We supply automation parts to machine builders, who fit them to robot arms and transfer units. They ask us for a flat pneumatic parallel gripper with two fingers, ready fitted with jaws for a round part 57 mm across. The part stands in existing nests: its gripped band is centred 39 mm in front of the jaw mounting face and 22.5 mm to one side of the gripper's centre line. The part itself rises past that centre line. One flank is finished and must not touch bare metal; the other locates the part.

Some customers use their own jaws, including ones that grip by opening. These have a 12 mm groove, a hole for a 5 mm pin and an M5 screw 10 mm further out. Brackets bolt to a side face with two M5 screws 22 mm apart and a 5 mm pin midway, 25 mm behind the jaw face. Rear flanges have a 16 mm socket, three M5 screws on a 43 mm circle, and feed air to two ports 14 mm apart, 15.5 mm off centre. Other customers bring 4 mm tubes.

| Need | Target or limit |
|---|---|
| Volume | 1,000 a year |
| Factory cost, with jaws | €250 at most |
| Air | 0.15 to 0.6 MPa, filtered, without oil |
| Force per finger at 0.5 MPa | 58 N, closing and opening |
| Travel per finger | 9 mm, both together |
| Part mass | up to 0.6 kg |
| Rate | 180 cycles a minute |
| Repeatability | 0.02 mm |
| Mass with jaws and fittings | 1.2 kg at most |
| Depth behind the jaw face, without fittings | 80 mm at most |
| Across, jaws open | 100 x 65 mm at most |

The designer's answer:

The part weighs 0.6 x 9.8 = 5.9 N. With a friction coefficient of 0.15, two jaws at 58 N hold 2 x 58 x 0.15 = 17 N, nearly three times its weight, so there is something left for acceleration. The harder problem is leverage: the grip acts 39 mm in front of the fingers and 22.5 mm to the side.

**Where the force comes from**

The obvious drive is a piston along the centre line with a wedge that spreads the fingers. At 70 % efficiency it needs 2 x 58 / 0.7 = 166 N. With a 10 mm rod taken from one side, that is a 23 mm bore, which would fit the space. But a 45 degree wedge drags its loaded flanks 13 mm each way, 180 times a minute, and their wear becomes jaw play. I prefer a rolling contact, and a motor that gives the same force both ways.

So I use a vane motor turning a disc cam with two spiral slots half a turn apart. A roller on each finger runs in a slot, and both fingers must move together. I choose a 120 degree swing for the 9 mm, or 0.075 mm a degree. Because the lead is constant, the force is nearly the same at both ends of travel; only friction changes a little. A double vane would double the torque, but two vanes and two dividers leave room for only about 75 degrees of swing. The cam would then need 1.6 times the lead, which takes back most of the gain, and there would be more seals to drag.

The lead is 4.3 mm a radian. Two fingers at 58 N, with 75 % efficiency through cam and slides, need 2 x 58 x 0.0043 / 0.75 = 0.67 N m. I allow 0.13 N m for the greased seals, so 0.80 N m in all. A chamber of 33 mm bore, 14 mm hub and 15 mm length gives 0.5 x 15 x (33² - 14²) / 8 = 837 N mm, or 0.84 N m. A 32 mm bore would give 0.78 N m and miss.

At 0.6 MPa the net torque is 0.87 N m and each finger gives 76 N. I size the structure for that. The vane's 3 mm steel blade then carries 0.6 x 15 x 9.5 = 86 N. At its root that is about 22 MPa.

**Keeping the jaw true 39 mm out**

A plain slide needs clearance. With 0.02 mm over a 25 mm finger, a point 48 mm ahead of the slide moves 0.02 / 25 x 48 = 0.04 mm, twice the repeatability allowed. I therefore run each finger on two rows of crossed rollers, 4 mm across, with the play taken out by two set screws behind one guide.

Grip at the jaw and push at the cam lie 57 mm apart, so a finger carries 76 x 0.057 = 4.3 N m of tilt, plus 76 x 0.0225 = 1.7 N m of twist. Shared between two rows whose opposing rollers stand 12 mm apart, this puts roughly 350 N on the worst roller and about 1,450 MPa on its line of contact. Soft steel would dent. Fingers and guides are 420 stainless, hardened to 55 HRC and ground in the grooves.

Five rollers make a row 20.2 mm long. It travels half as far as the finger, 4.5 mm, so 24.7 mm of groove is used and a 25 mm finger is enough. Screwed-on end plates keep the rollers in.

The guides sit in a milled 303 stainless channel, the holder. Four M3 screws from behind fix it to the body, so the preloaded head comes off whole for service.

The jaws are C45, milled and blackened. Each has a seat of 28.5 mm radius on an arm beside the centre line. A 30 degree bevel on the root clears the rising part. A 2 mm rubber pad lines the left seat for the finished flank, while the bare right seat locates. The left jaw also carries two 6 mm studs.

**Keeping the air on its own side**

The chamber is bored in the adaptor body, which is also the mounting block and the front bearing seat. The rear body closes it with a 1.5 mm spigot, H7/p6 in the same bore. The spigot is turned in one chucking with the rear bearing seat, so it lines up the bearings and leaves a sharp, closed corner for the seals. Both bodies are 6061-T6, hard anodised, with the chamber faces polished. In steel their 100 cm³ would weigh about 0.5 kg more and break the 1.2 kg limit. At 0.6 MPa over the 37 mm outside of the joint's O-ring groove, the bodies part with 645 N, or 215 N for each of three M4 bolts.

NBR is moulded onto the vane as lip, end ridges and cushions. A moulded glass-filled PBT stopper divides the chamber and ends the swing; a frame-shaped NBR seal runs round it. Four pegs key it into both bodies.

The shaft runs in a fixed 688 bearing in front and a floating 685 behind. Pressure across vane and hub pushes it sideways with up to 0.6 x 15 x 23.5 = 212 N, shared almost equally.

A 0.8 mm throttle in each port brakes the swing. I estimate a stroke of 0.09 s against the 0.167 s allowed.

**What €250 decides**

At 1,000 a year I machine the housings from bar, since a casting would need tooling and still all its bores. The cam is cut from 3 mm sheet, its slots milled to 7.06 mm for 7 mm rollers, then nitrided. Nitriding hardly changes the sizes, so no spiral has to be ground. Bearings, O-rings, cross rollers, dowels, clips, screws and elbows are bought.

**Assembly and service**

The front O-ring, back-up ring, bearing and snap ring go into the adaptor body. Shaft and stopper enter the chamber together from behind. The spacer follows, and the cam is pressed onto the shaft's flats while an anvil backs the shaft, so no bearing takes the press. The rear body is bolted on, swing and leakage are tested, and a collar screw clamps the cam. The head is built and preloaded on a nest, then dowelled and screwed on. Jaws, swivel elbows, the two 4 mm tubes and the label come last. There are no cables.

**Check against the brief**

- Force: 62 N at 0.5 MPa in both directions by calculation. That is only 7 % over the target and rests on the losses assumed above. The check valve asked for below also holds back some pressure, and 0.03 MPa would use up the 4 N to spare, so the force is to be tested with that valve fitted.
- Travel: met, 9 mm each, coupled by the cam.
- Part mass: met at 0.5 MPa, on the assumed friction. At 0.15 MPa a finger gives only about 10 N, which would not hold 0.6 kg, so there the target is missed. The instructions therefore make the host fit a pressure switch in the line that grips, which is the closing line with our jaws and the opening line with jaws that grip by opening, at its own valve, and let the arm lift 0.6 kg only from 0.5 MPa. Even there the 17 N of friction is used up at 17 / 0.6 - 9.8 = 19 m/s² upward, so the arm must stay well below that. The throttle lets the line fill before the chamber, so the arm also waits for a short delay, which is to be set by test. Or do you need the full 0.6 kg at 0.15 MPa, which would take a larger vane motor?
- Part size and finished flank: met, with 2 x 28.5 = 57 mm seats centred 39 mm ahead and 22.5 mm aside, and 2 mm of rubber on the finished side. The pad sets the part about 1 mm off centre, which the host must allow for. The pad's face curves more tightly than the part, so its ends take the load first. Before release the left seat must be cut to 30.5 mm radius, with the pad to suit, and both seats set 1 mm further inward on their jaws, which cures both and still lets the jaws grip 1 mm before the end of their travel.
- Rate and repeatability: to be tested. With our jaws the part also moves by half of any change in the pad's squeeze, which has to be worked out over the pressure range.
- Pressure: 0.6 MPa is met for the vane's blade, 22 MPa where C45 yields at about 300, and for the housing bolts, 215 N where even soft stainless M4 yields at 1,800 N. The roller grooves' fatigue life at 1,450 MPa is still to be worked out, and the stopper is to be tested. At 0.15 MPa the vane gives 0.25 N m, and the seals alone may take 0.22 N m to start. Starting is to be tested from both stops, where the stopper covers most of the vane's face until air gets between, and depends on grease and on not overtightening the preload screws. If the vane sticks, the stopper needs air grooves there.
- Air without oil: the moving parts are greased at assembly; how long that lasts is to be tested.
- Mass: met, an estimated 1,040 g, which leaves 160 g for the check valve.
- Depth: met, 72 of 80 mm. Across: met, 87 x 55 of 100 x 65 mm.
- Mounting, ports and jaw pattern: met. Side: M5 22 mm apart about a 5 mm hole, 25 mm back. Rear: 16 mm boss, M5 on 43 mm, ports 14 mm apart and 15.5 mm off centre. Jaws: 12 mm seat, 5 mm pin, M5 10 mm further out. Tube elbows cover the rear face, so a unit with tubes mounts by its side.
- Volume: the processes suit 1,000 a year.
- Cost: not costed; to be quoted, with the check valve, before release. Bar-machined housings, the unground cam and bought rollers serve it.

Three more weak spots remain. The cam's pressure angle is 13 to 24 degrees, so it does not lock: if the air fails, the part drops, and the host must guard against that. Before release, a pilot-operated check valve must be added close to the port that grips, at some cost and mass; the other port stays open, or air leaking past the vane would build up there and cancel the grip. The valve needs a hand release, because the jaws keep their force with the supply off. How long the vane's seals then hold the part, and whether the vane still starts at 0.15 MPa through the valve, is to be tested. The model does not yet have this valve, so holding the part without air is missed. Still to be worked out are a valve whose pilot opens it at 0.15 MPa, the pilot's feed from the line that releases, and a place for the valve on units fed through the flange. The throttles are fixed, so fine speed control belongs to the host's valve. The plastic stopper takes every end-of-stroke knock, and its life is to be tested.

design.py (build123d, millimetres) builds the pieces and their assembly, and ends with product, the parts list, where each made piece names the folder of its shop programs. Its other words: bodies: what moves as one, the first standing still; joins: how the copies of a body hold; joints: a tree, each at 0 in the pose drawn; flexible: thin and springy; stops: copies that meet at the end of a range; couples: gears, screws, belts and cables; order: each copy with the way it comes from, and how far; show: about six seconds of the product at work; stands: false if it is held, hung or bolted down; mounted: what a wall, door or bench holds; planet: wheels on a carrier; part_of: the larger machine; in_place: wound, tied or threaded where it sits; carries: the load of its use; yearly: how many are made in a year; spec: the ratings, loads, sizes and flows of such a product; turn: leaves its place by turning; drives: what moves each axis; tools: tool points with their payload; tolerances: datums, sizes and fits that matter, by piece. Part 1 of 2:

FILE: design.py
"""Low-profile two-finger air gripper, size 30: a vane motor swings a disc cam, which slides two fingers on crossed rollers."""
from math import atan2, cos, degrees, hypot, pi, radians, sin, sqrt, tan

from build123d import *


# The pieces are drawn with Z along the shaft toward the rear, X along the fingers' travel and +Y toward the ports.
# A station (_S) is a distance behind the finger face.
GUIDE_S, FLOOR_S, BLOCK_S, NECK_S, JOINT_S, REAR_S = 2, 14, 19, 31.5, 48, 70
LEAD_IN, EDGE_BREAK, QUENCH_R = 0.3, 0.2, 0.5  # chamfer of seats and holes; of outer edges; inside corners of hardened pieces
SEAL_LEAD_ANGLE = 20  # the shaft seals enter over cones of this angle
SEAL_SLOPE = tan(radians(SEAL_LEAD_ANGLE))
DRILL_POINT = 118
PITCH = {2: 0.4, 3: 0.5, 4: 0.7, 5: 0.8}
TAP_DRILL = {2: 1.6, 3: 2.5, 4: 3.3, 5: 4.2}
REAM_STOCK, REAM_ROOM = 0.2, 0.5
M3_CLEAR, M4_CLEAR, M5_CLEAR = 3.4, 4.5, 5.5

# Stroke
PIN_CLOSED, PIN_OPEN, PIN_NOW = 9.5, 18.5, 12
SWING = 120
PIN_MID = (PIN_CLOSED + PIN_OPEN) / 2
CAM_LEAD = (PIN_OPEN - PIN_CLOSED) / SWING
VANE_NOW = (PIN_NOW - PIN_MID) / CAM_LEAD

# Housings
BLOCK_L, BLOCK_W, BLOCK_D, BODY_D = 73, 54, 80, 50
BLOCK_T, ADAPTOR_L, REAR_L = NECK_S - BLOCK_S, JOINT_S - BLOCK_S, REAR_S - JOINT_S
RIM_CHAMFER = 0.5
BOSS_D, BOSS_H = 15.98, 2  # centring boss 16 h9
BOLT_CIRCLE, BOLT_ANGLES, NOTCH_W, NOTCH_DEPTH = 43, (90, 210, 330), 8, 5
MOUNT_ANGLES = (30, 150, 270)  # 3 x M5 on the bolt circle, for a flange that feeds the ports itself; with elbows a side face is used
BOLT_L = 25
BOLT_TAP = (4, 9.5, 11.5)  # thread, its depth, depth of the drill
MOUNT_TAP = (5, 10, 12.5)  # M5 mounting threads, 10 deep
SIDE_S, SIDE_PITCH, SIDE_PIN_D, SIDE_PIN_DEPTH, SIDE_PIN_CHAMFER = 25, 22, 5, 10, 0.6  # locating hole 5 +0.02/0
PORT_X, PORT_Y, PORT_TAP = 7, 15.5, (5, 5.5, 19)  # M5 x 0.8 air ports
ORIFICE_D, ORIFICE_R = 0.8, 15.4  # a fixed throttle in each port brakes the swing
JOINT_RING, JOINT_GROOVE_D, JOINT_GROOVE_W, JOINT_GROOVE_DEPTH = (34, 1), 35.5, 1.5, 0.8  # O-ring 34 x 1
DOWEL_D, DOWEL_L, DOWEL_FIT = 3, 10, 0.02  # ISO 2338 m6; reamed under in the adaptor body, over in the piece that it locates
DOWEL_SLOT_L = 4  # a dowel that only clocks stands in a slot
SPIGOT_L, SPIGOT_TIGHT = 1.5, 0.03  # the bolts draw the rear body's spigot into the chamber's bore, H7/p6, which centres it and shuts the corner
SPIGOT_P6 = (0.026, 0.042)  # the spigot's limits over the bore's size
MOUTH_L, MOUTH_ANGLE = 0.5, 30  # the chamber's lead-in, for the seals and the spigot
VENT_D, VENT_BORE, VENT_S = 2.5, 4, 67.5  # the rear bearing's pocket breathes into a bolt notch
LABEL_W, LABEL_T, LABEL_FROM, LABEL_ARC, LABEL_GAP = 8, 0.1, 232, 100, 0.1

# Vane motor
CHAMBER_D, CHAMBER_L = 33, 15
CHAMBER_END_S = JOINT_S - SPIGOT_L  # the chamber is a plain cylinder with sharp corners from its floor to the spigot
CHAMBER_S = CHAMBER_END_S - CHAMBER_L / 2
HUB_D, BLADE_T, BLADE_ROOT_R, VANE_T = 14, 3, 5.2, 8
SEAL_SEAT, LIP_ROOT, LIP_FLAT, COAT_GAP = 1.3, 2, 0.4, 0.3
SQUEEZE, RIDGE_SQUEEZE = 0.2, 0.15
HUB_L, BLADE_R = CHAMBER_L - 2 * SEAL_SEAT, CHAMBER_D / 2 - SEAL_SEAT
STEP_D, END_GAP = 12, 0.3
GLAND_W, GLAND_H, GLAND_PLAY = 2, 1.3, 0.1  # both shaft seals
FRONT_RING, LAND_D, LAND_LEAD_L, SHAFT_HOLE_D = (10.5, 1.5), 10.6, 1.1, 11  # O-ring 10.5 x 1.5 in the adaptor body
BACKUP_T, BACKUP_PLAY, BACKUP_RELIEF = 1.5, 0.04, 0.5
END_PLAY = 0.1  # behind the back-up ring: the snap ring goes in, and the vane's rubber centres it between the end faces
LENGTH_BAND = 0.03  # plus or minus, on the faces that set this play and the seals' squeeze along the shaft
REAR_RING, REAR_GROOVE_D, REAR_LEAD_L, REAR_COLLAR_L = (8.5, 1.5), 8.6, 1.2, 1  # O-ring 8.5 x 1.5 in a groove of the shaft
GLAND_D, REAR_GLAND_D = LAND_D + 2 * GLAND_H, REAR_GROOVE_D + 2 * GLAND_H
FRONT_BEARING, REAR_BEARING = (8, 16, 5, 10.6), (5, 11, 5, 6.9)  # 688 and 685: bore, outside, width, inner ring
JOURNAL_OVER, SEAT_LOOSE, BEARING_FLOAT = 0.005, 0.01, 0.3  # k5 journals and H7 seats; the front bearing is fixed, the rear one floats
SNAP_RING, SNAP_GROOVE_W = (14, 16.6, 1, 3), 1.1  # snap ring for a 16 bore, as fitted: inside, outside, thickness, gap
REAR_SHOULDER_D, REAR_SHOULDER_L, RELIEF_D, RELIEF_DEPTH = 6.6, 0.4, 9, 1
FRONT_BEARING_S = 22
FRONT_BACKUP_S = FRONT_BEARING_S + FRONT_BEARING[2]
REAR_GROOVE_S = CHAMBER_END_S + REAR_LEAD_L
REAR_BEARING_S = REAR_GROOVE_S + GLAND_W + REAR_COLLAR_L + REAR_SHOULDER_L
DIVIDER_T, DIVIDER_REACH, SEAL_GROOVE_W, WING_R, STOPPER_GAP, STOPPER_END_GAP, STOPPER_DRAFT = 4.2, 16, 2, 10.2, 0.35, 0.15, 0.5
CORD_W, CORD_R = 1.6, 0.6  # section of the stopper seal
STOP_T, STOP_REACH, STOP_X, STOPPER_FILLET = 4.2, 14, 14.5, 1
PEG_D, PEG_H, PEG_ALONG, PEG_HOLE_D, PEG_HOLE_DEPTH = 3.8, 2, 10.5, 4, 2.5

# Cam
CAM_D, CAM_T, CAM_S, CAM_ROOM, CAM_OVERRUN, CAM_ARCS = 50, 3, 16.5, 0.5, 5, 4
FLATS, FLATS_TIGHT, FLATS_CORNER_R = (6, 7), 0.025, 0.75  # four flats, pressed in, centre and drive the cam
FLATS_SHORT, FLATS_L = 0.2, 3.1  # the shaft ends inside the cam and its flats run on behind it, so the bolt clamps cam, spacer and inner ring
FLATS_ANGLE = SWING / 2  # the wide flats face the inner ends of the slots
JOINT_BOLT_L, JOINT_TAP, SPACER_D, SPACER_PLAY = 8, (4, 9, 11), 10.5, 0.05
MARK_D, MARK = 2, (10, 17)  # a dimple marks the face that looks toward the bearing
FOLLOWER_D, FOLLOWER_BORE, FOLLOWER_L, FOLLOWER_PLAY, FOLLOWER_GAP, SLOT_W = 7, 4, 3, 0.03, 0.05, 7.06
CLIP, CLIP_GROOVE_W, CLIP_COLLAR_L = (2.3, 6, 0.6, 1.9), 0.7, 1  # DIN 6799 2.3: groove, outside, thickness, gap
CLIP_WAY_W, CLIP_WAY_DEPTH = 7, 1.2
POCKET_D, SPACER_L = CAM_D + 2 * CAM_ROOM, FRONT_BEARING_S - CAM_S - CAM_T

# Holder and guides
HOLDER_T, HOLDER_CHAMFER, HOLDER_CHAMFER_ANGLE = BLOCK_S - GUIDE_S, 4, 30
GUIDE_W, GUIDE_T, GUIDE_Y, PRELOAD_ROOM = 11, FLOOR_S - GUIDE_S, 9.5, 0.2
GUIDE_SCREW_X, GUIDE_SCREW_Y, GUIDE_CBORE_D, GUIDE_CBORE_DEPTH = 28, 16, 8, 4.3
GUIDE_SCREW_L = 12
FLOOR_T, FLOOR_RELIEF = BLOCK_S - FLOOR_S, 0.5
HOLDER_SCREW_X, HOLDER_SCREW_Y, HOLDER_SCREW_L = 23, 17.5, 12  # M3 from the back of the block, so the preloaded head comes off whole
HOLDER_CBORE_D, HOLDER_CBORE_DEPTH = 6, 5
WINDOW_W = 10
SET_SCREW_X, SET_SCREW_S, SET_SCREW_L = 22.5, 9, 6
DOWEL_X, DOWEL_Y = 22, -23
VEE_S, VEE_RELIEF_W, VEE_RELIEF_DEPTH = 9.5, 1, 3.3
VEE_LEAD, VEE_LEAD_L = 0.35, 1.5  # each groove flares at its ends
ROLLER_D, ROLLER_L, ROLLER_PITCH, ROLLERS = 4, 3.8, 4.05, 5
ROLLER_PRELOAD = 0.001  # the preload screws, set to 0.12 N m, push one guide in until the play is gone and each roller is squeezed by this much
VEE_HALF = (ROLLER_D - ROLLER_PRELOAD) / sqrt(2)

# Fingers
FINGER_L, FINGER_W, FINGER_T = 25, 18.6, 13.7
SEAT_W, SEAT_PLAY = 12, 0.03  # jaw seat 12 0/-0.05
PIN_X, PIN_D, PIN_H, PIN_UNDER, PIN_TIGHT = 7, 5, 4, 0.02, 0.012  # jaw pin 5 0/-0.03
COLLAR_D, COLLAR_L = 6.5, 2.3
JAW_SCREW_X = 17
JAW_SCREW_L, JAW_TAP_DEPTH = 16, 10  # M5
ROW_Y = (GUIDE_Y + FINGER_W / 2) / 2
VEE_DEPTH = VEE_HALF - (GUIDE_Y - ROW_Y)
PLATE_T, PLATE_GAP, PLATE_CORNER_R = 1.5, 0.4, 0.6
PLATE_SCREW_Y, PLATE_SCREW_S, PLATE_SCREW_L, PLATE_TAP = 5, 5.2, 5, (2, 4.5, 6)
PLATE_HOLE_D, PLATE_SINK_D = 2.4, 4.4  # ISO 15065 countersink for M2

# Jaws
JAW_W, JAW_T, JAW_TOP = 32, 14.5, 10
JAW_GROOVE, JAW_PLAY = 1, 0.04  # groove and slot fit the finger's seat and pin
JAW_NOSE, JAW_BEVEL = 5.5, 30
ARM_W, ARM_H, ARM_Y, ARM_L, ARM_CHAMFER = 12, 11, 17, 58, 0.5
WORK_R, WORK_AHEAD = 28.5, 39
WORK_X = PIN_X - PIN_CLOSED
JAW_CBORE_D, JAW_CBORE_DEPTH, JAW_HOLE_D = 9.5, 5.5, 4.8
JAW_SLOT_L, JAW_SLOT_DEPTH = 6.5, 4.5
STUD_D, STUD_H, STUD_CHAMFER, STUD_XS, STUD_AHEAD = 6, 9.5, 0.5, (17, 26.5), 9
STUD_SHANK_D, STUD_SHANK_L, STUD_TIGHT, STUD_HOLE_DEPTH = 5, 3.5, 0.03, 3.8  # H7/u8
PAD_T, PAD_ARC = 2, 74
AXIS_HEIGHT = ARM_Y + ARM_H

# Air lines
TUBE_D, TUBE_BORE, TUBE_BEND_R, TUBE_STRAIGHT = 4, 2.5, 68, 18
LEFT_TUBE, RIGHT_TUBE = (-5, 44, 21), (6, 13, 44)  # swivel of the elbow, bend, straight end
COLLET_BORE, COLLET_FROM, COLLET_L = 3.7, 10, 2.5  # the collet in the elbow bites into the tube
ELBOW_H, ELBOW_D, ELBOW_REACH, ELBOW_STOP, ELBOW_THREAD = 11, 8.2, 17.5, 5, 3.5
BANJO_D, BANJO_L, BANJO_BORE, BANJO_HEAD_D, BANJO_HEAD_H, BANJO_KEY = 9.8, 10, 6, 8, 3, 4


def polar(r, angle):
    return r * cos(radians(angle)), r * sin(radians(angle))


def beside_vane(along, across, side=1):
    """A place in the chamber, measured along and across the vane as it lies on its stop."""
    c, s = polar(1, SWING / 2)
    return side * (along * s + across * c), across * s - along * c


BOLTS = [polar(BOLT_CIRCLE / 2, a) for a in BOLT_ANGLES]
MOUNTS = [polar(BOLT_CIRCLE / 2, a) for a in MOUNT_ANGLES]
PORTS = [(side * PORT_X, PORT_Y) for side in (-1, 1)]
ORIFICES = [polar(ORIFICE_R, degrees(atan2(y, x))) for x, y in PORTS]
PEGS = [beside_vane(PEG_ALONG, (VANE_T + STOP_T) / 2, side) for side in (-1, 1)]
GUIDE_SCREWS = [(i * GUIDE_SCREW_X, j * GUIDE_SCREW_Y) for i, j in ((-1, -1), (1, -1), (1, 1), (-1, 1))]
HOLDER_SCREWS = [(i * HOLDER_SCREW_X, j * HOLDER_SCREW_Y) for i in (-1, 1) for j in (-1, 1)]
HOLDER_DOWELS = [(side * DOWEL_X, DOWEL_Y) for side in (-1, 1)]
HOUSING_DOWEL = (BOLT_CIRCLE / 2, 0)
SIDE_FACES = [Plane((x, y, SIDE_S - BLOCK_S), x_dir=(-y, x, 0), z_dir=(x, y, 0)) for x, y in ((BLOCK_L / 2, 0), (0, -BLOCK_W / 2), (-BLOCK_L / 2, 0))]
FINGER_ENDS = [Plane((x, 0, PLATE_SCREW_S), x_dir=(0, way, 0), z_dir=(way, 0, 0)) for x, way in ((0, -1), (FINGER_L, 1))]


def half_section(points):
    """The half section of a turned shape, from (radius, z) corners."""
    with BuildSketch(Plane.XZ) as section:
        Polygon(*points, align=None)
    return section.sketch


def drilled_hole(d, depth, pilot_d, pilot_depth, chamfer=LEAD_IN, pointed=True):
    """A tapped or reamed blind hole below z = 0: countersunk mouth, full size to depth, then what the drill leaves."""
    point = pilot_d / 2 / tan(radians(DRILL_POINT / 2)) if pointed else 0
    with BuildPart() as hole:
        revolve(half_section([(0, 0), (d / 2 + chamfer, 0), (d / 2, -chamfer), (d / 2, -depth), (pilot_d / 2, -depth),
                              (pilot_d / 2, -pilot_depth), (0, -pilot_depth - point)]), Axis.Z)
    return hole.part


def tapped(d, depth, drilled, pointed=True):
    return drilled_hole(d, depth, TAP_DRILL[d], drilled, pointed=pointed)


def reamed(d, depth, chamfer=LEAD_IN, pointed=True, over=0):
    return drilled_hole(d + over, depth, d - REAM_STOCK, depth + REAM_ROOM, chamfer, pointed)


def countersink(d, chamfer=LEAD_IN):
    """The 90 degree mouth of a through hole, below z = 0."""
    with BuildPart() as mouth:
        revolve(half_section([(0, 0), (d / 2 + chamfer, 0), (0, -d / 2 - chamfer)]), Axis.Z)
    return mouth.part


def from_below(points, z=0):
    return [Location((x, y, z), (180, 0, 0)) for x, y in points]


def from_above(points, z):
    return [Location((x, y, z)) for x, y in points]


def block_outline():
    with BuildSketch() as outline:
        Rectangle(BLOCK_L, BLOCK_W)
        Circle(BLOCK_D / 2, mode=Mode.INTERSECT)
    return outline.sketch


def dowel_slot():
    """It fits a dowel across and leaves it free along X."""
    with BuildSketch() as slot:
        SlotOverall(DOWEL_SLOT_L, DOWEL_D + DOWEL_FIT)
    return slot.sketch


def vee_groove(x0, x1, face_y, into, z):
    """A 90 degree roller groove with its relief and flared ends, in a face at face_y; into is the way into the metal."""
    with BuildPart() as groove:
        for x, depth in ((x0, VEE_DEPTH + VEE_LEAD), (x0 + VEE_LEAD_L, VEE_DEPTH), (x1 - VEE_LEAD_L, VEE_DEPTH), (x1, VEE_DEPTH + VEE_LEAD)):
            with BuildSketch(Plane.YZ.offset(x)):
                Polygon((face_y, z - depth), (face_y + into * depth, z), (face_y, z + depth), align=None)
        loft(ruled=True)
        with Locations(((x0 + x1) / 2, face_y, z)):
            Box(x1 - x0, 2 * VEE_RELIEF_DEPTH, VEE_RELIEF_W)
    return groove.part


# ---- Housings ----

POCKET_DEPTH, FRONT_SEAT_Z = CAM_S + CAM_T + CAM_ROOM - BLOCK_S, FRONT_BACKUP_S + BACKUP_T + END_PLAY - BLOCK_S
FRONT_SEAT_R, REAR_SEAT_R = (FRONT_BEARING[1] + SEAT_LOOSE) / 2, (REAR_BEARING[1] + SEAT_LOOSE) / 2
ADAPTOR_CHAMBER_Z, SNAP_RING_S = CHAMBER_END_S - CHAMBER_L - BLOCK_S, FRONT_BEARING_S - SNAP_RING[2]
MOUTH_R, SPIGOT_R = CHAMBER_D / 2 + MOUTH_L * tan(radians(MOUTH_ANGLE)), (CHAMBER_D + SPIGOT_TIGHT) / 2
ADAPTOR_FRONT_BORE = [(POCKET_D / 2 + LEAD_IN, 0), (POCKET_D / 2, LEAD_IN), (POCKET_D / 2, POCKET_DEPTH),
                      (FRONT_SEAT_R + LEAD_IN, POCKET_DEPTH), (FRONT_SEAT_R, POCKET_DEPTH + LEAD_IN), (FRONT_SEAT_R, FRONT_SEAT_Z),
                      (GLAND_D / 2 + EDGE_BREAK, FRONT_SEAT_Z), (GLAND_D / 2, FRONT_SEAT_Z + EDGE_BREAK / SEAL_SLOPE), (GLAND_D / 2, FRONT_SEAT_Z + GLAND_W),
                      (SHAFT_HOLE_D / 2, FRONT_SEAT_Z + GLAND_W)]
ADAPTOR_REAR_BORE = [(MOUTH_R, ADAPTOR_L), (CHAMBER_D / 2, ADAPTOR_L - MOUTH_L), (CHAMBER_D / 2, ADAPTOR_CHAMBER_Z),
                     (SHAFT_HOLE_D / 2 + LEAD_IN, ADAPTOR_CHAMBER_Z), (SHAFT_HOLE_D / 2, ADAPTOR_CHAMBER_Z - LEAD_IN)]
ADAPTOR_OUTSIDE = [(BODY_D / 2 - LEAD_IN, ADAPTOR_L), (BODY_D / 2, ADAPTOR_L - LEAD_IN), (BODY_D / 2, BLOCK_T), (BLOCK_D / 2, BLOCK_T)]


def clip_way():
    """Room in the floor of the cam pocket for the clips on the pins."""
    with BuildSketch() as way:
        SlotCenterToCenter(2 * PIN_OPEN, CLIP_WAY_W)
    return way.sketch


def make_adaptor_body():
    """Mounting block, cam pocket, front bearing seat and vane chamber."""
    with BuildPart() as body:
        revolve(half_section([*ADAPTOR_FRONT_BORE, *ADAPTOR_REAR_BORE[::-1], *ADAPTOR_OUTSIDE, (BLOCK_D / 2, 0)]), Axis.Z)
        Box(BLOCK_L, BLOCK_W, 2 * REAR_S, mode=Mode.INTERSECT)
        block_faces = body.faces().filter_by(Plane.XY).filter_by(lambda face: face.bounding_box().size.X > BLOCK_W)
        chamfer([edge for face in block_faces for edge in face.outer_wire().edges()], EDGE_BREAK)
        with Locations((0, 0, SNAP_RING_S - BLOCK_S + SNAP_GROOVE_W / 2)):
            Cylinder(SNAP_RING[1] / 2, SNAP_GROOVE_W, mode=Mode.SUBTRACT)
        extrude(clip_way(), POCKET_DEPTH + CLIP_WAY_DEPTH, mode=Mode.SUBTRACT)
        with Locations(*SIDE_FACES):
            add(reamed(SIDE_PIN_D, SIDE_PIN_DEPTH, SIDE_PIN_CHAMFER), mode=Mode.SUBTRACT)
            with GridLocations(SIDE_PITCH, 0, 2, 1):
                add(tapped(*MOUNT_TAP), mode=Mode.SUBTRACT)
        with Locations(*from_above(HOLDER_SCREWS, BLOCK_T)):
            CounterBoreHole(M3_CLEAR / 2, HOLDER_CBORE_D / 2, HOLDER_CBORE_DEPTH, BLOCK_T)
        with Locations(*from_below(HOLDER_DOWELS), (*HOUSING_DOWEL, ADAPTOR_L)):
            add(reamed(DOWEL_D, DOWEL_L / 2, over=-DOWEL_FIT), mode=Mode.SUBTRACT)
        with Locations(*from_above(BOLTS, ADAPTOR_L)):
            add(tapped(*BOLT_TAP), mode=Mode.SUBTRACT)
        with Locations(*from_above(PEGS, ADAPTOR_CHAMBER_Z)):
            Hole(PEG_HOLE_D / 2, PEG_HOLE_DEPTH)
    return body.part


REAR_SEAT_Z, REAR_GLAND_Z = REAR_BEARING_S + REAR_BEARING[2] + BEARING_FLOAT - JOINT_S, REAR_BEARING_S - REAR_SHOULDER_L - JOINT_S
REAR_BORE = [(REAR_GLAND_D / 2 + REAR_LEAD_L * SEAL_SLOPE, -SPIGOT_L), (REAR_GLAND_D / 2, REAR_LEAD_L - SPIGOT_L), (REAR_GLAND_D / 2, REAR_GLAND_Z),
             (REAR_SEAT_R, REAR_GLAND_Z + LEAD_IN), (REAR_SEAT_R, REAR_SEAT_Z), (RELIEF_D / 2, REAR_SEAT_Z)]
REAR_FRONT = [(SPIGOT_R, -SPIGOT_L), (SPIGOT_R, 0), (BODY_D / 2 - LEAD_IN, 0), (BODY_D / 2, LEAD_IN)]
REAR_OUTSIDE = [(BOSS_D / 2 - LEAD_IN, REAR_L + BOSS_H), (BOSS_D / 2, REAR_L + BOSS_H - LEAD_IN), (BOSS_D / 2, REAR_L),
                (BODY_D / 2 - RIM_CHAMFER, REAR_L), (BODY_D / 2, REAR_L - RIM_CHAMFER)]
VENT_Z, VENT_L = VENT_S - JOINT_S, (BOLT_CIRCLE - NOTCH_W) / 2
VENT_MOUTH = Location((0, VENT_L, VENT_Z), (-90, 0, 0))


def make_rear_body():
    """Its spigot centres it and closes the vane chamber; it has the blind bearing pocket, the ports and the rear mounting face."""
    with BuildPart() as body:
        revolve(half_section([*REAR_BORE, (RELIEF_D / 2, REAR_SEAT_Z + RELIEF_DEPTH), (0, REAR_SEAT_Z + RELIEF_DEPTH), (0, REAR_L + BOSS_H),
                              *REAR_OUTSIDE, *REAR_FRONT[::-1]]), Axis.Z)
        with BuildSketch(Plane.XY.offset(REAR_L)):
            with PolarLocations(BOLT_CIRCLE / 2 + NOTCH_W / 2, len(BOLTS), BOLT_ANGLES[0]):
                SlotCenterToCenter(NOTCH_W, NOTCH_W)
        extrude(amount=-NOTCH_DEPTH, mode=Mode.SUBTRACT)
        with Locations(*BOLTS):
            Hole(M4_CLEAR / 2)
        with Locations(*from_above(MOUNTS, REAR_L)):
            add(tapped(*MOUNT_TAP), mode=Mode.SUBTRACT)
        with Locations(*from_above(PORTS, REAR_L)):
            add(tapped(*PORT_TAP, pointed=False), mode=Mode.SUBTRACT)
        with Locations(*from_below(ORIFICES, -SPIGOT_L)):
            Hole(ORIFICE_D / 2, SPIGOT_L + REAR_L - PORT_TAP[2])
        with Locations(*from_below(PEGS, -SPIGOT_L)):
            Hole(PEG_HOLE_D / 2, PEG_HOLE_DEPTH)
        with Locations(*from_below([(0, 0)])):
            Hole(VENT_BORE / 2, VENT_Z + VENT_BORE / 2)
        with Locations(VENT_MOUTH):
            Hole(VENT_D / 2, VENT_L)
        with BuildSketch():
            with Locations(HOUSING_DOWEL):
                add(dowel_slot())
        extrude(amount=DOWEL_L / 2 + REAM_ROOM, mode=Mode.SUBTRACT)
        with BuildSketch():
            Circle((JOINT_GROOVE_D + JOINT_GROOVE_W) / 2)
            Circle((JOINT_GROOVE_D - JOINT_GROOVE_W) / 2, mode=Mode.SUBTRACT)
        extrude(amount=JOINT_GROOVE_DEPTH, both=True, mode=Mode.SUBTRACT)
    return body.part


# ---- Vane motor: z = 0 is the middle of the chamber, and the vane points to -Y ----

SHAFT_FRONT_Z = CAM_S + FLATS_SHORT - CHAMBER_S
SHAFT_REAR_Z = REAR_BEARING_S + REAR_BEARING[2] - CHAMBER_S
STEP_Z, STOPPER_Z, REAR_GROOVE_Z = CHAMBER_L / 2 - END_GAP, CHAMBER_L / 2 - STOPPER_END_GAP, REAR_GROOVE_S - CHAMBER_S


def shaft_front(stock=0):
    """From the cam end to the blade; stock is left on the journal and the seal land."""
    journal, land, shoulder = (FRONT_BEARING[0] + JOURNAL_OVER) / 2 + stock, LAND_D / 2 + stock, FRONT_BACKUP_S - CHAMBER_S
    return [(journal - LEAD_IN - stock, SHAFT_FRONT_Z), (journal, SHAFT_FRONT_Z + LEAD_IN + stock), (journal, shoulder),
            (LAND_D / 2 - LAND_LEAD_L * SEAL_SLOPE, shoulder), (land, shoulder + LAND_LEAD_L + stock / SEAL_SLOPE),
            (land, -STEP_Z), (STEP_D / 2, -STEP_Z), (STEP_D / 2, -HUB_L / 2), (BLADE_R, -HUB_L / 2)]


def shaft_rear(stock=0):
    """From the rear end to the blade, without the groove."""
    journal, collar, shoulder = (REAR_BEARING[0] + JOURNAL_OVER) / 2 + stock, (REAR_GLAND_D - GLAND_PLAY) / 2, REAR_BEARING_S - CHAMBER_S
    collar_end = shoulder - REAR_SHOULDER_L
    return [(journal - LEAD_IN - stock, SHAFT_REAR_Z), (journal, SHAFT_REAR_Z - LEAD_IN - stock), (journal, shoulder), (REAR_SHOULDER_D / 2, shoulder),
            (REAR_SHOULDER_D / 2, collar_end), (collar - LEAD_IN, collar_end), (collar, collar_end - LEAD_IN), (collar, STEP_Z),
            (STEP_D / 2, STEP_Z), (STEP_D / 2, HUB_L / 2), (BLADE_R, HUB_L / 2)]


def blade_outline():
    with BuildSketch() as outline:
        Rectangle(BLADE_T, CHAMBER_D, align=(Align.CENTER, Align.MAX))
        Circle(HUB_D / 2)
        fillet([v for v in outline.vertices() if abs(abs(v.X) - BLADE_T / 2) < 0.01 and v.Y > -HUB_D], BLADE_ROOT_R)
    return outline.sketch


def flats_outline(over=0):
    with BuildSketch() as outline:
        Rectangle(FLATS[0] + over, FLATS[1] + over, rotation=FLATS_ANGLE)
    return outline.sketch


def make_vane_shaft():
    with BuildPart() as shaft:
        revolve(half_section([(0, SHAFT_FRONT_Z), *shaft_front(), *shaft_rear()[::-1], (0, SHAFT_REAR_Z)]), Axis.Z)
        extrude(blade_outline(), REAR_S, both=True, mode=Mode.INTERSECT)
        with BuildSketch(Plane.XY.offset(REAR_GROOVE_Z)):
            Circle(STEP_D / 2)
            Circle(REAR_GROOVE_D / 2, mode=Mode.SUBTRACT)
        extrude(amount=GLAND_W, mode=Mode.SUBTRACT)
        with BuildSketch(Plane.XY.offset(SHAFT_FRONT_Z)):
            Circle(HUB_D / 2)
            add(flats_outline(FLATS_TIGHT), mode=Mode.SUBTRACT)
        extrude(amount=FLATS_L, mode=Mode.SUBTRACT)
        with Locations(*from_below([(0, 0)], SHAFT_FRONT_Z)):
            add(tapped(*JOINT_TAP), mode=Mode.SUBTRACT)
    return shaft.part


def make_vane_seal():
    """Rubber of 60 Shore A, moulded onto the vane: a cushion on each face, a narrow lip round the edge and a ridge at each end of the hub."""
    crest, ridge, ridge_r = CHAMBER_L / 2 + SQUEEZE, CHAMBER_L / 2 + RIDGE_SQUEEZE, HUB_D / 2 - LIP_FLAT
    with BuildPart() as seal:
        with Locations((0, -ridge_r - LIP_FLAT / 2)):
            Box(LIP_ROOT, CHAMBER_D / 2 + SQUEEZE - ridge_r - LIP_FLAT / 2, 2 * crest, align=(Align.CENTER, Align.MAX, Align.CENTER))
        chamfer(seal.edges().filter_by(Axis.Y) + seal.edges().filter_by(Axis.Z).group_by(Axis.Y)[0], (LIP_ROOT - LIP_FLAT) / 2)
        with BuildSketch():
            Rectangle(VANE_T, CHAMBER_D, align=(Align.CENTER, Align.MAX))
            Circle(CHAMBER_D / 2 - COAT_GAP, mode=Mode.INTERSECT)
            Circle(HUB_D / 2, mode=Mode.SUBTRACT)
        extrude(amount=CHAMBER_L / 2 - COAT_GAP, both=True)
        revolve(half_section([(STEP_D / 2, -STEP_Z), (ridge_r, -ridge), (HUB_D / 2, -ridge), (HUB_D / 2, ridge), (ridge_r, ridge), (STEP_D / 2, STEP_Z)]), Axis.Z)
        with BuildSketch():
            add(blade_outline())
            Circle(BLADE_R, mode=Mode.INTERSECT)
        extrude(amount=HUB_L / 2, both=True, mode=Mode.SUBTRACT)
    return seal.part


def stopper_moulding():
    """A divider, two wings that end in the faces that stop the vane, and four pegs."""
    face, back = VANE_T / 2, VANE_T / 2 + STOP_T
    with BuildPart() as stopper:
        with BuildSketch() as outline:
            Circle(WING_R)
            for side in (-1, 1):
                corners = [beside_vane(along, across, side) for along, across in ((0, face), (STOP_REACH, face), (STOP_REACH, back), (0, back))]
                Polygon(*corners[::side], align=None)
            Polygon((0, 0), beside_vane(0, face, -1), beside_vane(CHAMBER_D, face, -1), beside_vane(CHAMBER_D, face), beside_vane(0, face), align=None, mode=Mode.SUBTRACT)
            Rectangle(DIVIDER_T, CHAMBER_D, align=(Align.CENTER, Align.MIN))
            Rectangle(2 * STOP_X, 2 * DIVIDER_REACH, mode=Mode.INTERSECT)
            Circle(HUB_D / 2 + STOPPER_GAP, mode=Mode.SUBTRACT)
            fillet([v for v in outline.vertices() if abs(hypot(v.X, v.Y) - WING_R) < 0.01], STOPPER_FILLET)
        extrude(amount=STOPPER_Z, taper=STOPPER_DRAFT)
        with BuildSketch(Plane.XY.offset(STOPPER_Z)):
            with Locations(*PEGS):
                Circle(PEG_D / 2)
        extrude(amount=PEG_H)
        chamfer(stopper.edges().group_by(Axis.Z)[-1], LEAD_IN)
        mirror(about=Plane.XY)
    return stopper.part


def seal_frame(over=0):
    """The ring from the floor of the divider's groove out to hub, bore and end faces, and by over beyond them."""
    wide = (CHAMBER_D - HUB_D) / 2
    with BuildSketch(Plane.YZ) as frame:
        with Locations(((HUB_D + CHAMBER_D) / 4, 0)):
            Rectangle(wide + 2 * over, CHAMBER_L + 2 * over)
            Rectangle(wide - 2 * SEAL_SEAT, CHAMBER_L - 2 * SEAL_SEAT, mode=Mode.SUBTRACT)
    return frame.sketch


def make_stopper():
    """Divides the chamber between the ports. The seal's groove is cut after moulding, so no parting line crosses it."""
    with BuildPart() as stopper:
        add(stopper_moulding())
        extrude(seal_frame(), SEAL_GROOVE_W / 2, both=True, mode=Mode.SUBTRACT)
    return stopper.part


def make_stopper_seal():
    """A frame that hugs the floor of the groove round the divider."""
    with BuildPart() as seal:
        extrude(seal_frame(SQUEEZE), CORD_W / 2, both=True)
        fillet([edge for face in seal.faces().filter_by(Axis.X) for edge in face.edges()], CORD_R)
    return seal.part


BACKUP_R, BACKUP_BORE_R = (FRONT_BEARING[1] - BACKUP_PLAY) / 2, (LAND_D + GLAND_PLAY) / 2


def make_front_backup_ring():
    """Closes the front gland round the full seal land; the chamfer of its bore keeps it off the bearing's inner ring."""
    with BuildPart() as ring:
        revolve(half_section([(BACKUP_BORE_R + BACKUP_RELIEF, 0), (BACKUP_R, 0), (BACKUP_R, BACKUP_T - LEAD_IN), (BACKUP_R - LEAD_IN, BACKUP_T),
                              (BACKUP_BORE_R, BACKUP_T), (BACKUP_BORE_R, BACKUP_RELIEF)]), Axis.Z)
    return ring.part


# ---- Cam ----

def spiral(angle, aside):
    """A point of the cam's spiral at that angle, moved aside along its normal."""
    r = PIN_MID - CAM_LEAD * angle
    (x, y), (dx, dy) = polar(r, angle), polar(aside, angle + degrees(atan2(degrees(CAM_LEAD), r)))
    return x + dx, y + dy


def cam_slot(width):
    """One slot: a spiral of constant lead, in arcs, which runs a little past both stops."""
    end = SWING / 2 + CAM_OVERRUN
    angles = [end * (k / CAM_ARCS - 1) for k in range(2 * CAM_ARCS + 1)]
    with BuildSketch() as slot:
        with BuildLine():
            for aside in (width / 2, -width / 2):
                for k in range(0, 2 * CAM_ARCS, 2):
                    ThreePointArc(*[spiral(a, aside) for a in angles[k:k + 3]])
            SagittaArc(spiral(end, -width / 2), spiral(end, width / 2), width / 2)
            SagittaArc(spiral(-end, width / 2), spiral(-end, -width / 2), width / 2)
        make_face()
    return slot.sketch


def make_cam():
    with BuildPart() as cam:
        with BuildSketch():
            Circle(CAM_D / 2)
            with PolarLocations(0, 2):
                add(cam_slot(SLOT_W), mode=Mode.SUBTRACT)
            RectangleRounded(*FLATS, FLATS_CORNER_R, rotation=FLATS_ANGLE, mode=Mode.SUBTRACT)
        extrude(amount=CAM_T)
        chamfer(cam.faces().sort_by(Axis.Z)[-1].inner_wires().sort_by(SortBy.LENGTH)[0].edges(), LEAD_IN)
        with Locations((*MARK, CAM_T)):
            add(countersink(MARK_D, 0), mode=Mode.SUBTRACT)
    return cam.part


def make_cam_spacer():
    """Reaches through the snap ring from the cam to the front bearing's inner ring."""
    with BuildPart() as spacer:
        with BuildSketch():
            Circle(SPACER_D / 2)
            Circle((FRONT_BEARING[0] + SPACER_PLAY) / 2, mode=Mode.SUBTRACT)
        extrude(amount=SPACER_L)
        chamfer(spacer.edges().filter_by(GeomType.CIRCLE).group_by(SortBy.RADIUS)[0], EDGE_BREAK)
    return spacer.part


CLIP_Z = COLLAR_L + FOLLOWER_L + 2 * FOLLOWER_GAP


def pin_profile(stock=0):
    """From the jaw end to the roller end, without the clip's groove; z = 0 is the shoulder that meets the finger."""
    nose, seat, journal = (PIN_D - PIN_UNDER) / 2 + stock, (PIN_D + PIN_TIGHT) / 2 + stock, (FOLLOWER_BORE - FOLLOWER_PLAY) / 2 + stock
    tip, end, lead = -FINGER_T - PIN_H, CLIP_Z + CLIP_GROOVE_W + CLIP_COLLAR_L, LEAD_IN + stock
    return [(nose - lead, tip), (nose, tip + lead), (nose, -FINGER_T), (seat, LEAD_IN - FINGER_T), (seat, 0), (COLLAR_D / 2, 0),
            (COLLAR_D / 2, COLLAR_L), (journal, COLLAR_L), (journal, end - lead), (journal - lead, end)]


def make_pin():
    """Pressed through the finger: it locates the jaw in front and carries the pin roller behind, between its collar and a clip."""
    profile = pin_profile()
    with BuildPart() as pin:
        revolve(half_section([(0, profile[0][1]), *profile, (0, profile[-1][1])]), Axis.Z)
        with BuildSketch(Plane.XY.offset(CLIP_Z)):
            Circle(COLLAR_D / 2)
            Circle(CLIP[0] / 2, mode=Mode.SUBTRACT)
        extrude(amount=CLIP_GROOVE_W, mode=Mode.SUBTRACT)
    return pin.part


def make_pin_roller():
    with BuildPart() as roller:
        with BuildSketch():
            Circle(FOLLOWER_D / 2)
            Circle(FOLLOWER_BORE / 2, mode=Mode.SUBTRACT)
        extrude(amount=FOLLOWER_L)
        chamfer(roller.edges().filter_by(GeomType.CIRCLE), LEAD_IN)
    return roller.part


# ---- Guides and fingers ----

def make_guide_holder():
    """A channel that backs both guides from outside and takes their screws; z = 0 is its front."""
    wall, rise = GUIDE_Y + GUIDE_W, HOLDER_CHAMFER * tan(radians(HOLDER_CHAMFER_ANGLE))
    with BuildPart() as holder:
        extrude(block_outline(), HOLDER_T)
        chamfer(holder.edges().group_by(Axis.Z)[-1], EDGE_BREAK)
        with BuildSketch(Plane.YZ):
            with Locations((-wall, 0)):
                Rectangle(2 * wall + PRELOAD_ROOM, GUIDE_T, align=Align.MIN)
            Rectangle(2 * GUIDE_Y, GUIDE_T + FLOOR_RELIEF, align=(Align.CENTER, Align.MIN))
            for side in (-1, 1):
                Polygon(*[(side * (BLOCK_W / 2 - HOLDER_CHAMFER), 0), (side * BLOCK_W / 2, 0), (side * BLOCK_W / 2, rise)][::side], align=None)
        extrude(amount=BLOCK_L, both=True, mode=Mode.SUBTRACT)
        with Locations((0, 0, HOLDER_T)):
            Hole(POCKET_D / 2, BLOCK_S - CAM_S + CAM_ROOM)
        with BuildSketch():
            SlotCenterToCenter(2 * PIN_OPEN, WINDOW_W)
        extrude(amount=HOLDER_T, mode=Mode.SUBTRACT)
        for screws, thread in ((GUIDE_SCREWS, 4), (HOLDER_SCREWS, 3)):
            with Locations(*screws):
                Hole(thread / 2)
            with Locations(*from_above(screws, HOLDER_T), *from_below(screws, GUIDE_T)):
                add(countersink(thread), mode=Mode.SUBTRACT)
        with Locations((*HOLDER_DOWELS[0], HOLDER_T)):
            add(reamed(DOWEL_D, DOWEL_L / 2 + REAM_ROOM, pointed=False, over=DOWEL_FIT), mode=Mode.SUBTRACT)
        with BuildSketch(Plane.XY.offset(HOLDER_T)):
            with Locations(HOLDER_DOWELS[1]):
                add(dowel_slot())
        extrude(amount=-DOWEL_L / 2 - REAM_ROOM, mode=Mode.SUBTRACT)
        with Locations(*[Location((side * SET_SCREW_X, BLOCK_W / 2, SET_SCREW_S - GUIDE_S), (-90, 0, 0)) for side in (-1, 1)]):
            CounterSinkHole(2, 2 + LEAD_IN, BLOCK_W / 2, 90)
    return holder.part


def make_guide():
    """y = 0 is the grooved face, z = 0 the front."""
    with BuildPart() as guide:
        Box(BLOCK_L, GUIDE_W, GUIDE_T, align=(Align.CENTER, Align.MIN, Align.MIN))
        add(vee_groove(-BLOCK_L / 2, BLOCK_L / 2, 0, 1, VEE_S - GUIDE_S), mode=Mode.SUBTRACT)
        with Locations(*from_below([(side * GUIDE_SCREW_X, GUIDE_SCREW_Y - GUIDE_Y) for side in (-1, 1)])):
            CounterBoreHole(M4_CLEAR / 2, GUIDE_CBORE_D / 2, GUIDE_CBORE_DEPTH)
        fillet(guide.edges().filter_by(GeomType.CIRCLE).group_by(SortBy.RADIUS)[-1].group_by(Axis.Z)[-1], QUENCH_R)
    return guide.part


def make_finger():
    """x = 0 is the inner end, z = 0 the face that the jaw sits on."""
    with BuildPart() as finger:
        with BuildSketch(Plane.YZ) as section:
            Rectangle(SEAT_W - SEAT_PLAY, FINGER_T, align=(Align.CENTER, Align.MIN))
            with Locations((0, GUIDE_S)):
                Rectangle(FINGER_W, FINGER_T - GUIDE_S, align=(Align.CENTER, Align.MIN))
            fillet(section.vertices().group_by(Axis.Y)[1].sort_by(Axis.X)[1:3], QUENCH_R)
        extrude(amount=FINGER_L)
        for side in (-1, 1):
            add(vee_groove(0, FINGER_L, side * FINGER_W / 2, -side, VEE_S), mode=Mode.SUBTRACT)
        with Locations((PIN_X, 0)):
            Hole(PIN_D / 2)
        with Locations((PIN_X, 0, FINGER_T)):
            add(countersink(PIN_D), mode=Mode.SUBTRACT)
        with Locations(*from_below([(JAW_SCREW_X, 0)])):
            add(tapped(5, JAW_TAP_DEPTH, FINGER_T), mode=Mode.SUBTRACT)
        with Locations(*FINGER_ENDS):
            with GridLocations(2 * PLATE_SCREW_Y, 0, 2, 1):
                add(tapped(*PLATE_TAP), mode=Mode.SUBTRACT)
    return finger.part


def plate_outline():
    """The finger's section with an ear into each guide's groove; the origin lies between the screws."""
    edge, tip, row = GUIDE_Y - PLATE_GAP, ROW_Y + VEE_HALF - PLATE_GAP * sqrt(2), VEE_S - PLATE_SCREW_S
    right = [(edge, GUIDE_S - PLATE_SCREW_S), (edge, row - (tip - edge)), (tip, row), (edge, row + (tip - edge)), (edge, FLOOR_S - PLATE_GAP - PLATE_SCREW_S)]
    with BuildSketch() as outline:
        Polygon(*right, *[(-x, y) for x, y in right[::-1]], align=None)
        fillet(outline.vertices(), PLATE_CORNER_R)
    return outline.sketch


def make_end_plate():
    with BuildPart() as plate:
        extrude(plate_outline(), PLATE_T)
        with Locations((-PLATE_SCREW_Y, 0, PLATE_T), (PLATE_SCREW_Y, 0, PLATE_T)):
            CounterSinkHole(PLATE_HOLE_D / 2, PLATE_SINK_D / 2, counter_sink_angle=90)
    return plate.part


# ---- Jaws: x = 0 is the inner face, z = 0 the floor of the locating groove ----

BEVEL_X = (JAW_T - JAW_NOSE) / tan(radians(JAW_BEVEL))


def jaw(hand):
    """hand is 1 for the right jaw and -1 for the left."""
    with BuildPart() as body:
        with BuildSketch(Plane.XZ.offset(-ARM_Y)):
            Polygon((0, JAW_GROOVE), (0, -JAW_NOSE), (BEVEL_X, -JAW_T), (JAW_W, -JAW_T), (JAW_W, JAW_GROOVE), align=None)
        extrude(amount=ARM_Y + JAW_TOP)
        with BuildSketch(Plane.XZ.offset(-ARM_Y)):
            with Locations((JAW_W, JAW_GROOVE)):
                Rectangle(ARM_W, ARM_L + JAW_GROOVE, align=Align.MAX)
            with Locations((WORK_X, -WORK_AHEAD)):
                Circle(WORK_R, mode=Mode.SUBTRACT)
        extrude(amount=-ARM_H)
        chamfer(body.edges().group_by(Axis.Y)[-1], ARM_CHAMFER)
        Box(JAW_W, SEAT_W + JAW_PLAY, JAW_GROOVE, align=(Align.MIN, Align.CENTER, Align.MIN), mode=Mode.SUBTRACT)
        with BuildSketch():
            with Locations((PIN_X, 0)):
                SlotOverall(JAW_SLOT_L, PIN_D + JAW_PLAY, rotation=90)
        extrude(amount=-JAW_SLOT_DEPTH, mode=Mode.SUBTRACT)
        with Locations((PIN_X, 0)):
            Hole(JAW_HOLE_D / 2)
        with Locations(*from_below([(JAW_SCREW_X, 0)], -JAW_T)):
            CounterBoreHole(M5_CLEAR / 2, JAW_CBORE_D / 2, JAW_CBORE_DEPTH)
        if hand < 0:
            with Locations(*[Location((x, -JAW_TOP, -STUD_AHEAD), (90, 0, 0)) for x in STUD_XS]):
                add(reamed(STUD_SHANK_D, STUD_HOLE_DEPTH, pointed=False), mode=Mode.SUBTRACT)
            mirror(about=Plane.YZ, mode=Mode.REPLACE)
    return body.part


def make_right_jaw():
    return jaw(1)


def make_left_jaw():
    return jaw(-1)


STUD_SHANK_R = (STUD_SHANK_D + STUD_TIGHT) / 2
STUD_PROFILE = [(STUD_SHANK_R - LEAD_IN, -STUD_SHANK_L), (STUD_SHANK_R, LEAD_IN - STUD_SHANK_L), (STUD_SHANK_R, 0), (STUD_D / 2, 0),
                (STUD_D / 2, STUD_H - STUD_CHAMFER), (STUD_D / 2 - STUD_CHAMFER, STUD_H)]


def make_stud():
    with BuildPart() as stud:
        revolve(half_section([(0, -STUD_SHANK_L), *STUD_PROFILE, (0, STUD_H)]), Axis.Z)
    return stud.part


def curved_strip(inner_r, thickness, width, arc):
    """A strip round the Z axis, from +X through arc degrees."""
    with BuildPart() as strip:
        with BuildSketch(Plane.XZ):
            with Locations((inner_r, 0)):
                Rectangle(thickness, width, align=Align.MIN)
        revolve(axis=Axis.Z, revolution_arc=arc)
    return strip.part


def make_pad():
    """A rubber strip that lines the left jaw's seat."""
    return curved_strip(WORK_R - PAD_T, PAD_T, ARM_H, PAD_ARC)


# ---- Bought parts ----

def make_label():
    return curved_strip(BODY_D / 2, LABEL_T, LABEL_W, LABEL_ARC)


def make_cap_screw(d, length):
    """ISO 4762."""
    head_d, key = {3: (5.5, 2.5), 4: (7, 3), 5: (8.5, 4)}[d]
    tip, edge = 0.12 * d, 0.1 * d
    with BuildPart() as screw:
        revolve(half_section([(0, -length), (d / 2 - tip, -length), (d / 2, tip - length), (d / 2, 0), (head_d / 2, 0),
                              (head_d / 2, d - edge), (head_d / 2 - edge, d), (0, d)]), Axis.Z)
        with BuildSketch(Plane.XY.offset(d)):
            RegularPolygon(key / 2, 6, major_radius=False)
        extrude(amount=-0.55 * d, mode=Mode.SUBTRACT)
    return screw.part


def make_set_screw():
    """ISO 4026 M4."""
    with BuildPart() as screw:
        revolve(half_section([(0, -SET_SCREW_L), (1.5, -SET_SCREW_L), (2, 0.5 - SET_SCREW_L), (2, 0), (0, 0)]), Axis.Z)
        with BuildSketch():
            RegularPolygon(1, 6, major_radius=False)
        extrude(amount=-2.3, mode=Mode.SUBTRACT)
    return screw.part


def make_joint_bolt():
    """ISO 7380-2 M4, button head with collar."""
    with BuildPart() as screw:
        with BuildSketch(Plane.XZ):
            with BuildLine():
                Polyline((1.55, 2.2), (0, 2.2), (0, -JOINT_BOLT_L), (1.5, -JOINT_BOLT_L), (2, 0.5 - JOINT_BOLT_L), (2, 0), (4.7, 0), (4.7, 0.8), (3.5, 0.8))
                RadiusArc((3.5, 0.8), (1.55, 2.2), -4)
            make_face()
        revolve(axis=Axis.Z)
        with BuildSketch(Plane.XY.offset(2.2)):
            RegularPolygon(1.25, 6, major_radius=False)
        extrude(amount=-1.5, mode=Mode.SUBTRACT)
    return screw.part


PLATE_HEAD_H = (PLATE_SINK_D - PLATE_TAP[0]) / 2


def make_plate_screw():
    """ISO 7046 M2, cross recess."""
    with BuildPart() as screw:
        revolve(half_section([(0, -PLATE_SCREW_L), (0.8, -PLATE_SCREW_L), (1, 0.2 - PLATE_SCREW_L), (1, -PLATE_HEAD_H), (1.9, -0.3), (1.9, 0), (0, 0)]), Axis.Z)
        for plane in (Plane.XZ, Plane.YZ):
            with BuildSketch(plane):
                Polygon((-1, 0), (-0.35, -1.1), (0.35, -1.1), (1, 0), align=None)
            extrude(amount=0.25, both=True, mode=Mode.SUBTRACT)
    return screw.part


def make_ring(bore, outside, width, edge, seat):
    """One ring of a ball bearing, chamfered on its seat: 0 the bore, -1 the outside."""
    with BuildPart() as ring:
        with BuildSketch():
            Circle(outside / 2)
            Circle(bore / 2, mode=Mode.SUBTRACT)
        extrude(amount=width)
        chamfer(ring.edges().filter_by(GeomType.CIRCLE).group_by(SortBy.RADIUS)[seat], edge)
    return ring.part


def make_bearing(bore, outside, width, inner_ring):
    return make_ring(bore, inner_ring, width, 0.2, 0), make_ring(inner_ring + 0.4, outside, width, LEAD_IN, -1)


def make_open_ring(inside, outside, thickness, gap):
    """A snap ring or an E-clip, open toward +Y."""
    with BuildPart() as ring:
        with BuildSketch():
            Circle(outside / 2)
            Circle(inside / 2, mode=Mode.SUBTRACT)
            Rectangle(gap, outside, align=(Align.CENTER, Align.MIN), mode=Mode.SUBTRACT)
        extrude(amount=thickness)
    return ring.part


def make_o_ring(bore, cord):
    with BuildPart() as ring:
        Torus((bore + cord) / 2, cord / 2)
    return ring.part


def make_ground_pin(d, length, edge):
    """A dowel or a cylindrical roller."""
    with BuildPart() as pin:
        Cylinder(d / 2, length, align=(Align.CENTER, Align.CENTER, Align.MIN))
        chamfer(pin.edges().filter_by(GeomType.CIRCLE), edge)
    return pin.part

def make_elbow_stud():
    """The hollow M5 bolt of a one-touch universal elbow, with its gasket; it is driven from above by its hexagon socket."""
    low, high, head, shank, waist = ELBOW_H - BANJO_L / 2, ELBOW_H + BANJO_L / 2, BANJO_HEAD_D / 2, BANJO_BORE / 2, TUBE_BORE / 2 + 1
    with BuildPart() as stud:
        revolve(half_section([(0, -ELBOW_THREAD), (2.1, -ELBOW_THREAD), (2.5, 0.4 - ELBOW_THREAD), (2.5, 0), (head, 0), (head, low), (shank, low),
                              (shank, ELBOW_H - 2), (waist, ELBOW_H - 2), (waist, ELBOW_H + 2), (shank, ELBOW_H + 2),
                              (shank, high), (head, high), (head, high + BANJO_HEAD_H), (0, high + BANJO_HEAD_H)]), Axis.Z)
        with BuildSketch(Plane.XY.offset(high + BANJO_HEAD_H)):
            RegularPolygon(BANJO_KEY / 2, 6, major_radius=False)
        extrude(amount=-BANJO_HEAD_H, mode=Mode.SUBTRACT)
        with Locations(*from_below([(0, 0)], -ELBOW_THREAD)):
            Hole(TUBE_BORE / 2, ELBOW_THREAD + ELBOW_H + TUBE_BORE / 2)
        with Locations(Location((0, 0, ELBOW_H), (90, 0, 0))):
            Hole(1)
    return stud.part


def make_elbow_body():
    """The elbow's swivel body with its collet and release button; the tube leaves toward -Y."""
    branch = Plane.XZ.shift_origin((0, 0, ELBOW_H))
    with BuildPart() as body:
        with Locations((0, 0, ELBOW_H)):
            Cylinder(BANJO_D / 2, BANJO_L)
        for d, start, end in ((ELBOW_D, 0, ELBOW_REACH - 2.5), (5.6, ELBOW_REACH - 2.5, ELBOW_REACH - 1), (7.6, ELBOW_REACH - 1, ELBOW_REACH)):
            with BuildSketch(branch.offset(start)):
                Circle(d / 2)
            extrude(amount=end - start)
        for d, start in ((TUBE_D, ELBOW_STOP), (TUBE_BORE - 0.1, 0)):
            with BuildSketch(branch.offset(start)):
                Circle(d / 2)
            extrude(amount=ELBOW_REACH, mode=Mode.SUBTRACT)
        with BuildSketch(branch.offset(COLLET_FROM)):
            Circle(TUBE_D / 2 + 0.5)
            Circle(COLLET_BORE / 2, mode=Mode.SUBTRACT)
        extrude(amount=COLLET_L)
        Hole(BANJO_BORE / 2)
    return body.part


def tube_path(bend, tail):
    with BuildLine() as path:
        first = Line((0, -ELBOW_STOP), (0, -TUBE_STRAIGHT))
        curve = JernArc(first @ 1, first % 1, TUBE_BEND_R, -bend)
        Line(curve @ 1, curve @ 1 + curve % 1 * tail)
    return path.wire()


def make_tube(bend, tail):
    path = tube_path(bend, tail)
    with BuildPart() as tube:
        with BuildSketch(Plane.XZ.offset(ELBOW_STOP)):
            Circle(TUBE_D / 2)
            Circle(TUBE_BORE / 2, mode=Mode.SUBTRACT)
        sweep(path=path)
    return tube.part


# ---- Places ----

def at(station, x=0, y=0):
    return Location((0, 0, AXIS_HEIGHT), (-90, 0, 0)) * Pos(x, y, station)


FORWARD = Rot(180, 0, 0)
VANE = Rot(0, 0, VANE_NOW)
FINGERS = [at(0) * Rot(0, 0, turn) * Pos(PIN_NOW - PIN_X, 0, 0) for turn in (0, 180)]
LEFT_JAW = at(0, PIN_X - PIN_NOW)
PLATES = [finger * Location(end) for finger in FINGERS for end in FINGER_ENDS]
ROW_X = FINGER_L / 2 - (PIN_NOW - PIN_MID) / 2  # the rollers travel half as far as the finger
ROLLER_PLACES = [finger * Pos(ROW_X + (k - (ROLLERS - 1) / 2) * ROLLER_PITCH, side * ROW_Y, VEE_S) * Rot(side * (-1) ** k * 45, 0, 0) * Pos(0, 0, -ROLLER_L / 2)
                 for finger in FINGERS for side in (-1, 1) for k in range(ROLLERS)]
ELBOWS = [at(REAR_S, *port) * Rot(0, 0, line[0]) for port, line in zip(PORTS, (LEFT_TUBE, RIGHT_TUBE))]

if __name__ == "__main__":
    front_inner, front_outer = make_bearing(*FRONT_BEARING)
    rear_inner, rear_outer = make_bearing(*REAR_BEARING)
    dowel, clip, holder_screw = make_ground_pin(DOWEL_D, DOWEL_L, LEAD_IN), make_open_ring(*CLIP), make_cap_screw(3, HOLDER_SCREW_L)
    guide, finger, pin, pin_roller, plate, stud = make_guide(), make_finger(), make_pin(), make_pin_roller(), make_end_plate(), make_stud()
    roller, plate_screw, set_screw = make_ground_pin(ROLLER_D, ROLLER_L, 0.2), make_plate_screw(), make_set_screw()
    housing_bolt, guide_screw, jaw_screw = make_cap_screw(4, BOLT_L), make_cap_screw(4, GUIDE_SCREW_L), make_cap_screw(5, JAW_SCREW_L)
    elbow_stud, elbow_body = make_elbow_stud(), make_elbow_body()
    assembly = Compound(children=[
        at(BLOCK_S) * make_adaptor_body(),  # Adaptor body-1
        at(JOINT_S) * make_rear_body(),  # Rear body-1
        *[at(REAR_S - NOTCH_DEPTH, *p) * housing_bolt for p in BOLTS],  # Housing bolt
        at(JOINT_S + JOINT_GROOVE_DEPTH / 2) * make_o_ring(*JOINT_RING),  # Housing O-ring-1
        at(CHAMBER_S) * VANE * make_vane_shaft(),  # Vane shaft-1
        at(CHAMBER_S) * VANE * make_vane_seal(),  # Vane seal-1
        at(CHAMBER_S) * make_stopper(),  # Stopper-1
        at(CHAMBER_S) * make_stopper_seal(),  # Stopper seal-1
        at(BLOCK_S + FRONT_SEAT_Z + GLAND_W / 2) * make_o_ring(*FRONT_RING),  # Shaft O-ring-1
        at(REAR_GROOVE_S + GLAND_W / 2) * make_o_ring(*REAR_RING),  # Rear shaft O-ring-1
        at(FRONT_BACKUP_S) * make_front_backup_ring(),  # Front back-up ring-1
        at(SNAP_RING_S) * make_open_ring(*SNAP_RING),  # Snap ring-1
        at(FRONT_BEARING_S) * front_inner,  # Front bearing inner ring-1
        at(FRONT_BEARING_S) * front_outer,  # Front bearing outer ring-1
        at(REAR_BEARING_S) * rear_inner,  # Rear bearing inner ring-1
        at(REAR_BEARING_S) * rear_outer,  # Rear bearing outer ring-1
        at(CAM_S) * VANE * make_cam(),  # Cam-1
        at(CAM_S + CAM_T) * make_cam_spacer(),  # Cam spacer-1
        at(CAM_S) * FORWARD * make_joint_bolt(),  # Joint bolt-1
        *[at(s - DOWEL_L / 2, *p) * dowel for s, places in ((BLOCK_S, HOLDER_DOWELS), (JOINT_S, [HOUSING_DOWEL])) for p in places],  # Dowel
        at(GUIDE_S) * make_guide_holder(),  # Guide holder-1
        *[at(NECK_S - HOLDER_CBORE_DEPTH, *p) * holder_screw for p in HOLDER_SCREWS],  # Holder screw
        *[at(GUIDE_S) * Rot(0, 0, turn) * Pos(0, GUIDE_Y, 0) * guide for turn in (180, 0)],  # Guide
        *[at(GUIDE_S + GUIDE_CBORE_DEPTH, *p) * FORWARD * guide_screw for p in GUIDE_SCREWS],  # Guide screw
        *[at(SET_SCREW_S, side * SET_SCREW_X, GUIDE_Y + GUIDE_W + SET_SCREW_L) * Rot(-90, 0, 0) * set_screw for side in (-1, 1)],  # Preload screw
        *[place * finger for place in FINGERS],  # Finger
        *[place * Pos(PIN_X, 0, FINGER_T) * pin for place in FINGERS],  # Pin
        *[place * Pos(PIN_X, 0, FINGER_T + COLLAR_L + FOLLOWER_GAP) * pin_roller for place in FINGERS],  # Pin roller
        *[place * Pos(PIN_X, 0, FINGER_T + CLIP_Z + (CLIP_GROOVE_W - CLIP[2]) / 2) * clip for place in FINGERS],  # Roller clip
        *[place * roller for place in ROLLER_PLACES],  # Cross roller
        *[place * plate for place in PLATES],  # End plate
        *[place * Pos(side * PLATE_SCREW_Y, 0, PLATE_T) * plate_screw for place in PLATES for side in (-1, 1)],  # Plate screw
        FINGERS[0] * make_right_jaw(),  # Right jaw-1
        LEFT_JAW * make_left_jaw(),  # Left jaw-1
        *[place * Pos(JAW_SCREW_X, 0, JAW_CBORE_DEPTH - JAW_T) * FORWARD * jaw_screw for place in FINGERS],  # Jaw screw
        *[LEFT_JAW * Pos(-x, -JAW_TOP, -STUD_AHEAD) * Rot(90, 0, 0) * stud for x in STUD_XS],  # Stud
        LEFT_JAW * Pos(-WORK_X, ARM_Y + ARM_H, -WORK_AHEAD) * Rot(90, 0, 180 - PAD_ARC / 2) * make_pad(),  # Pad-1
        *[place * elbow_stud for place in ELBOWS],  # Elbow stud
        *[place * elbow_body for place in ELBOWS],  # Elbow body
        ELBOWS[0] * Pos(0, 0, ELBOW_H) * make_tube(*LEFT_TUBE[1:]),  # Opening tube-1
        ELBOWS[1] * Pos(0, 0, ELBOW_H) * make_tube(*RIGHT_TUBE[1:]),  # Closing tube-1
        at(JOINT_S - LEAD_IN - LABEL_GAP - LABEL_W) * Rot(0, 0, LABEL_FROM) * make_label(),  # Label-1
    ])


def copies(name, *numbers):
    return [f"{name}-{n}" for n in numbers]


def point(place):
    return [round(v, 3) for v in place.position]


def held_faces(*faces):
    """Faces square to the shaft that keep the length band, each by a (y, z) on it."""
    return [{"at": point(Pos(0, y, z)), "place": LENGTH_BAND} for y, z in faces]
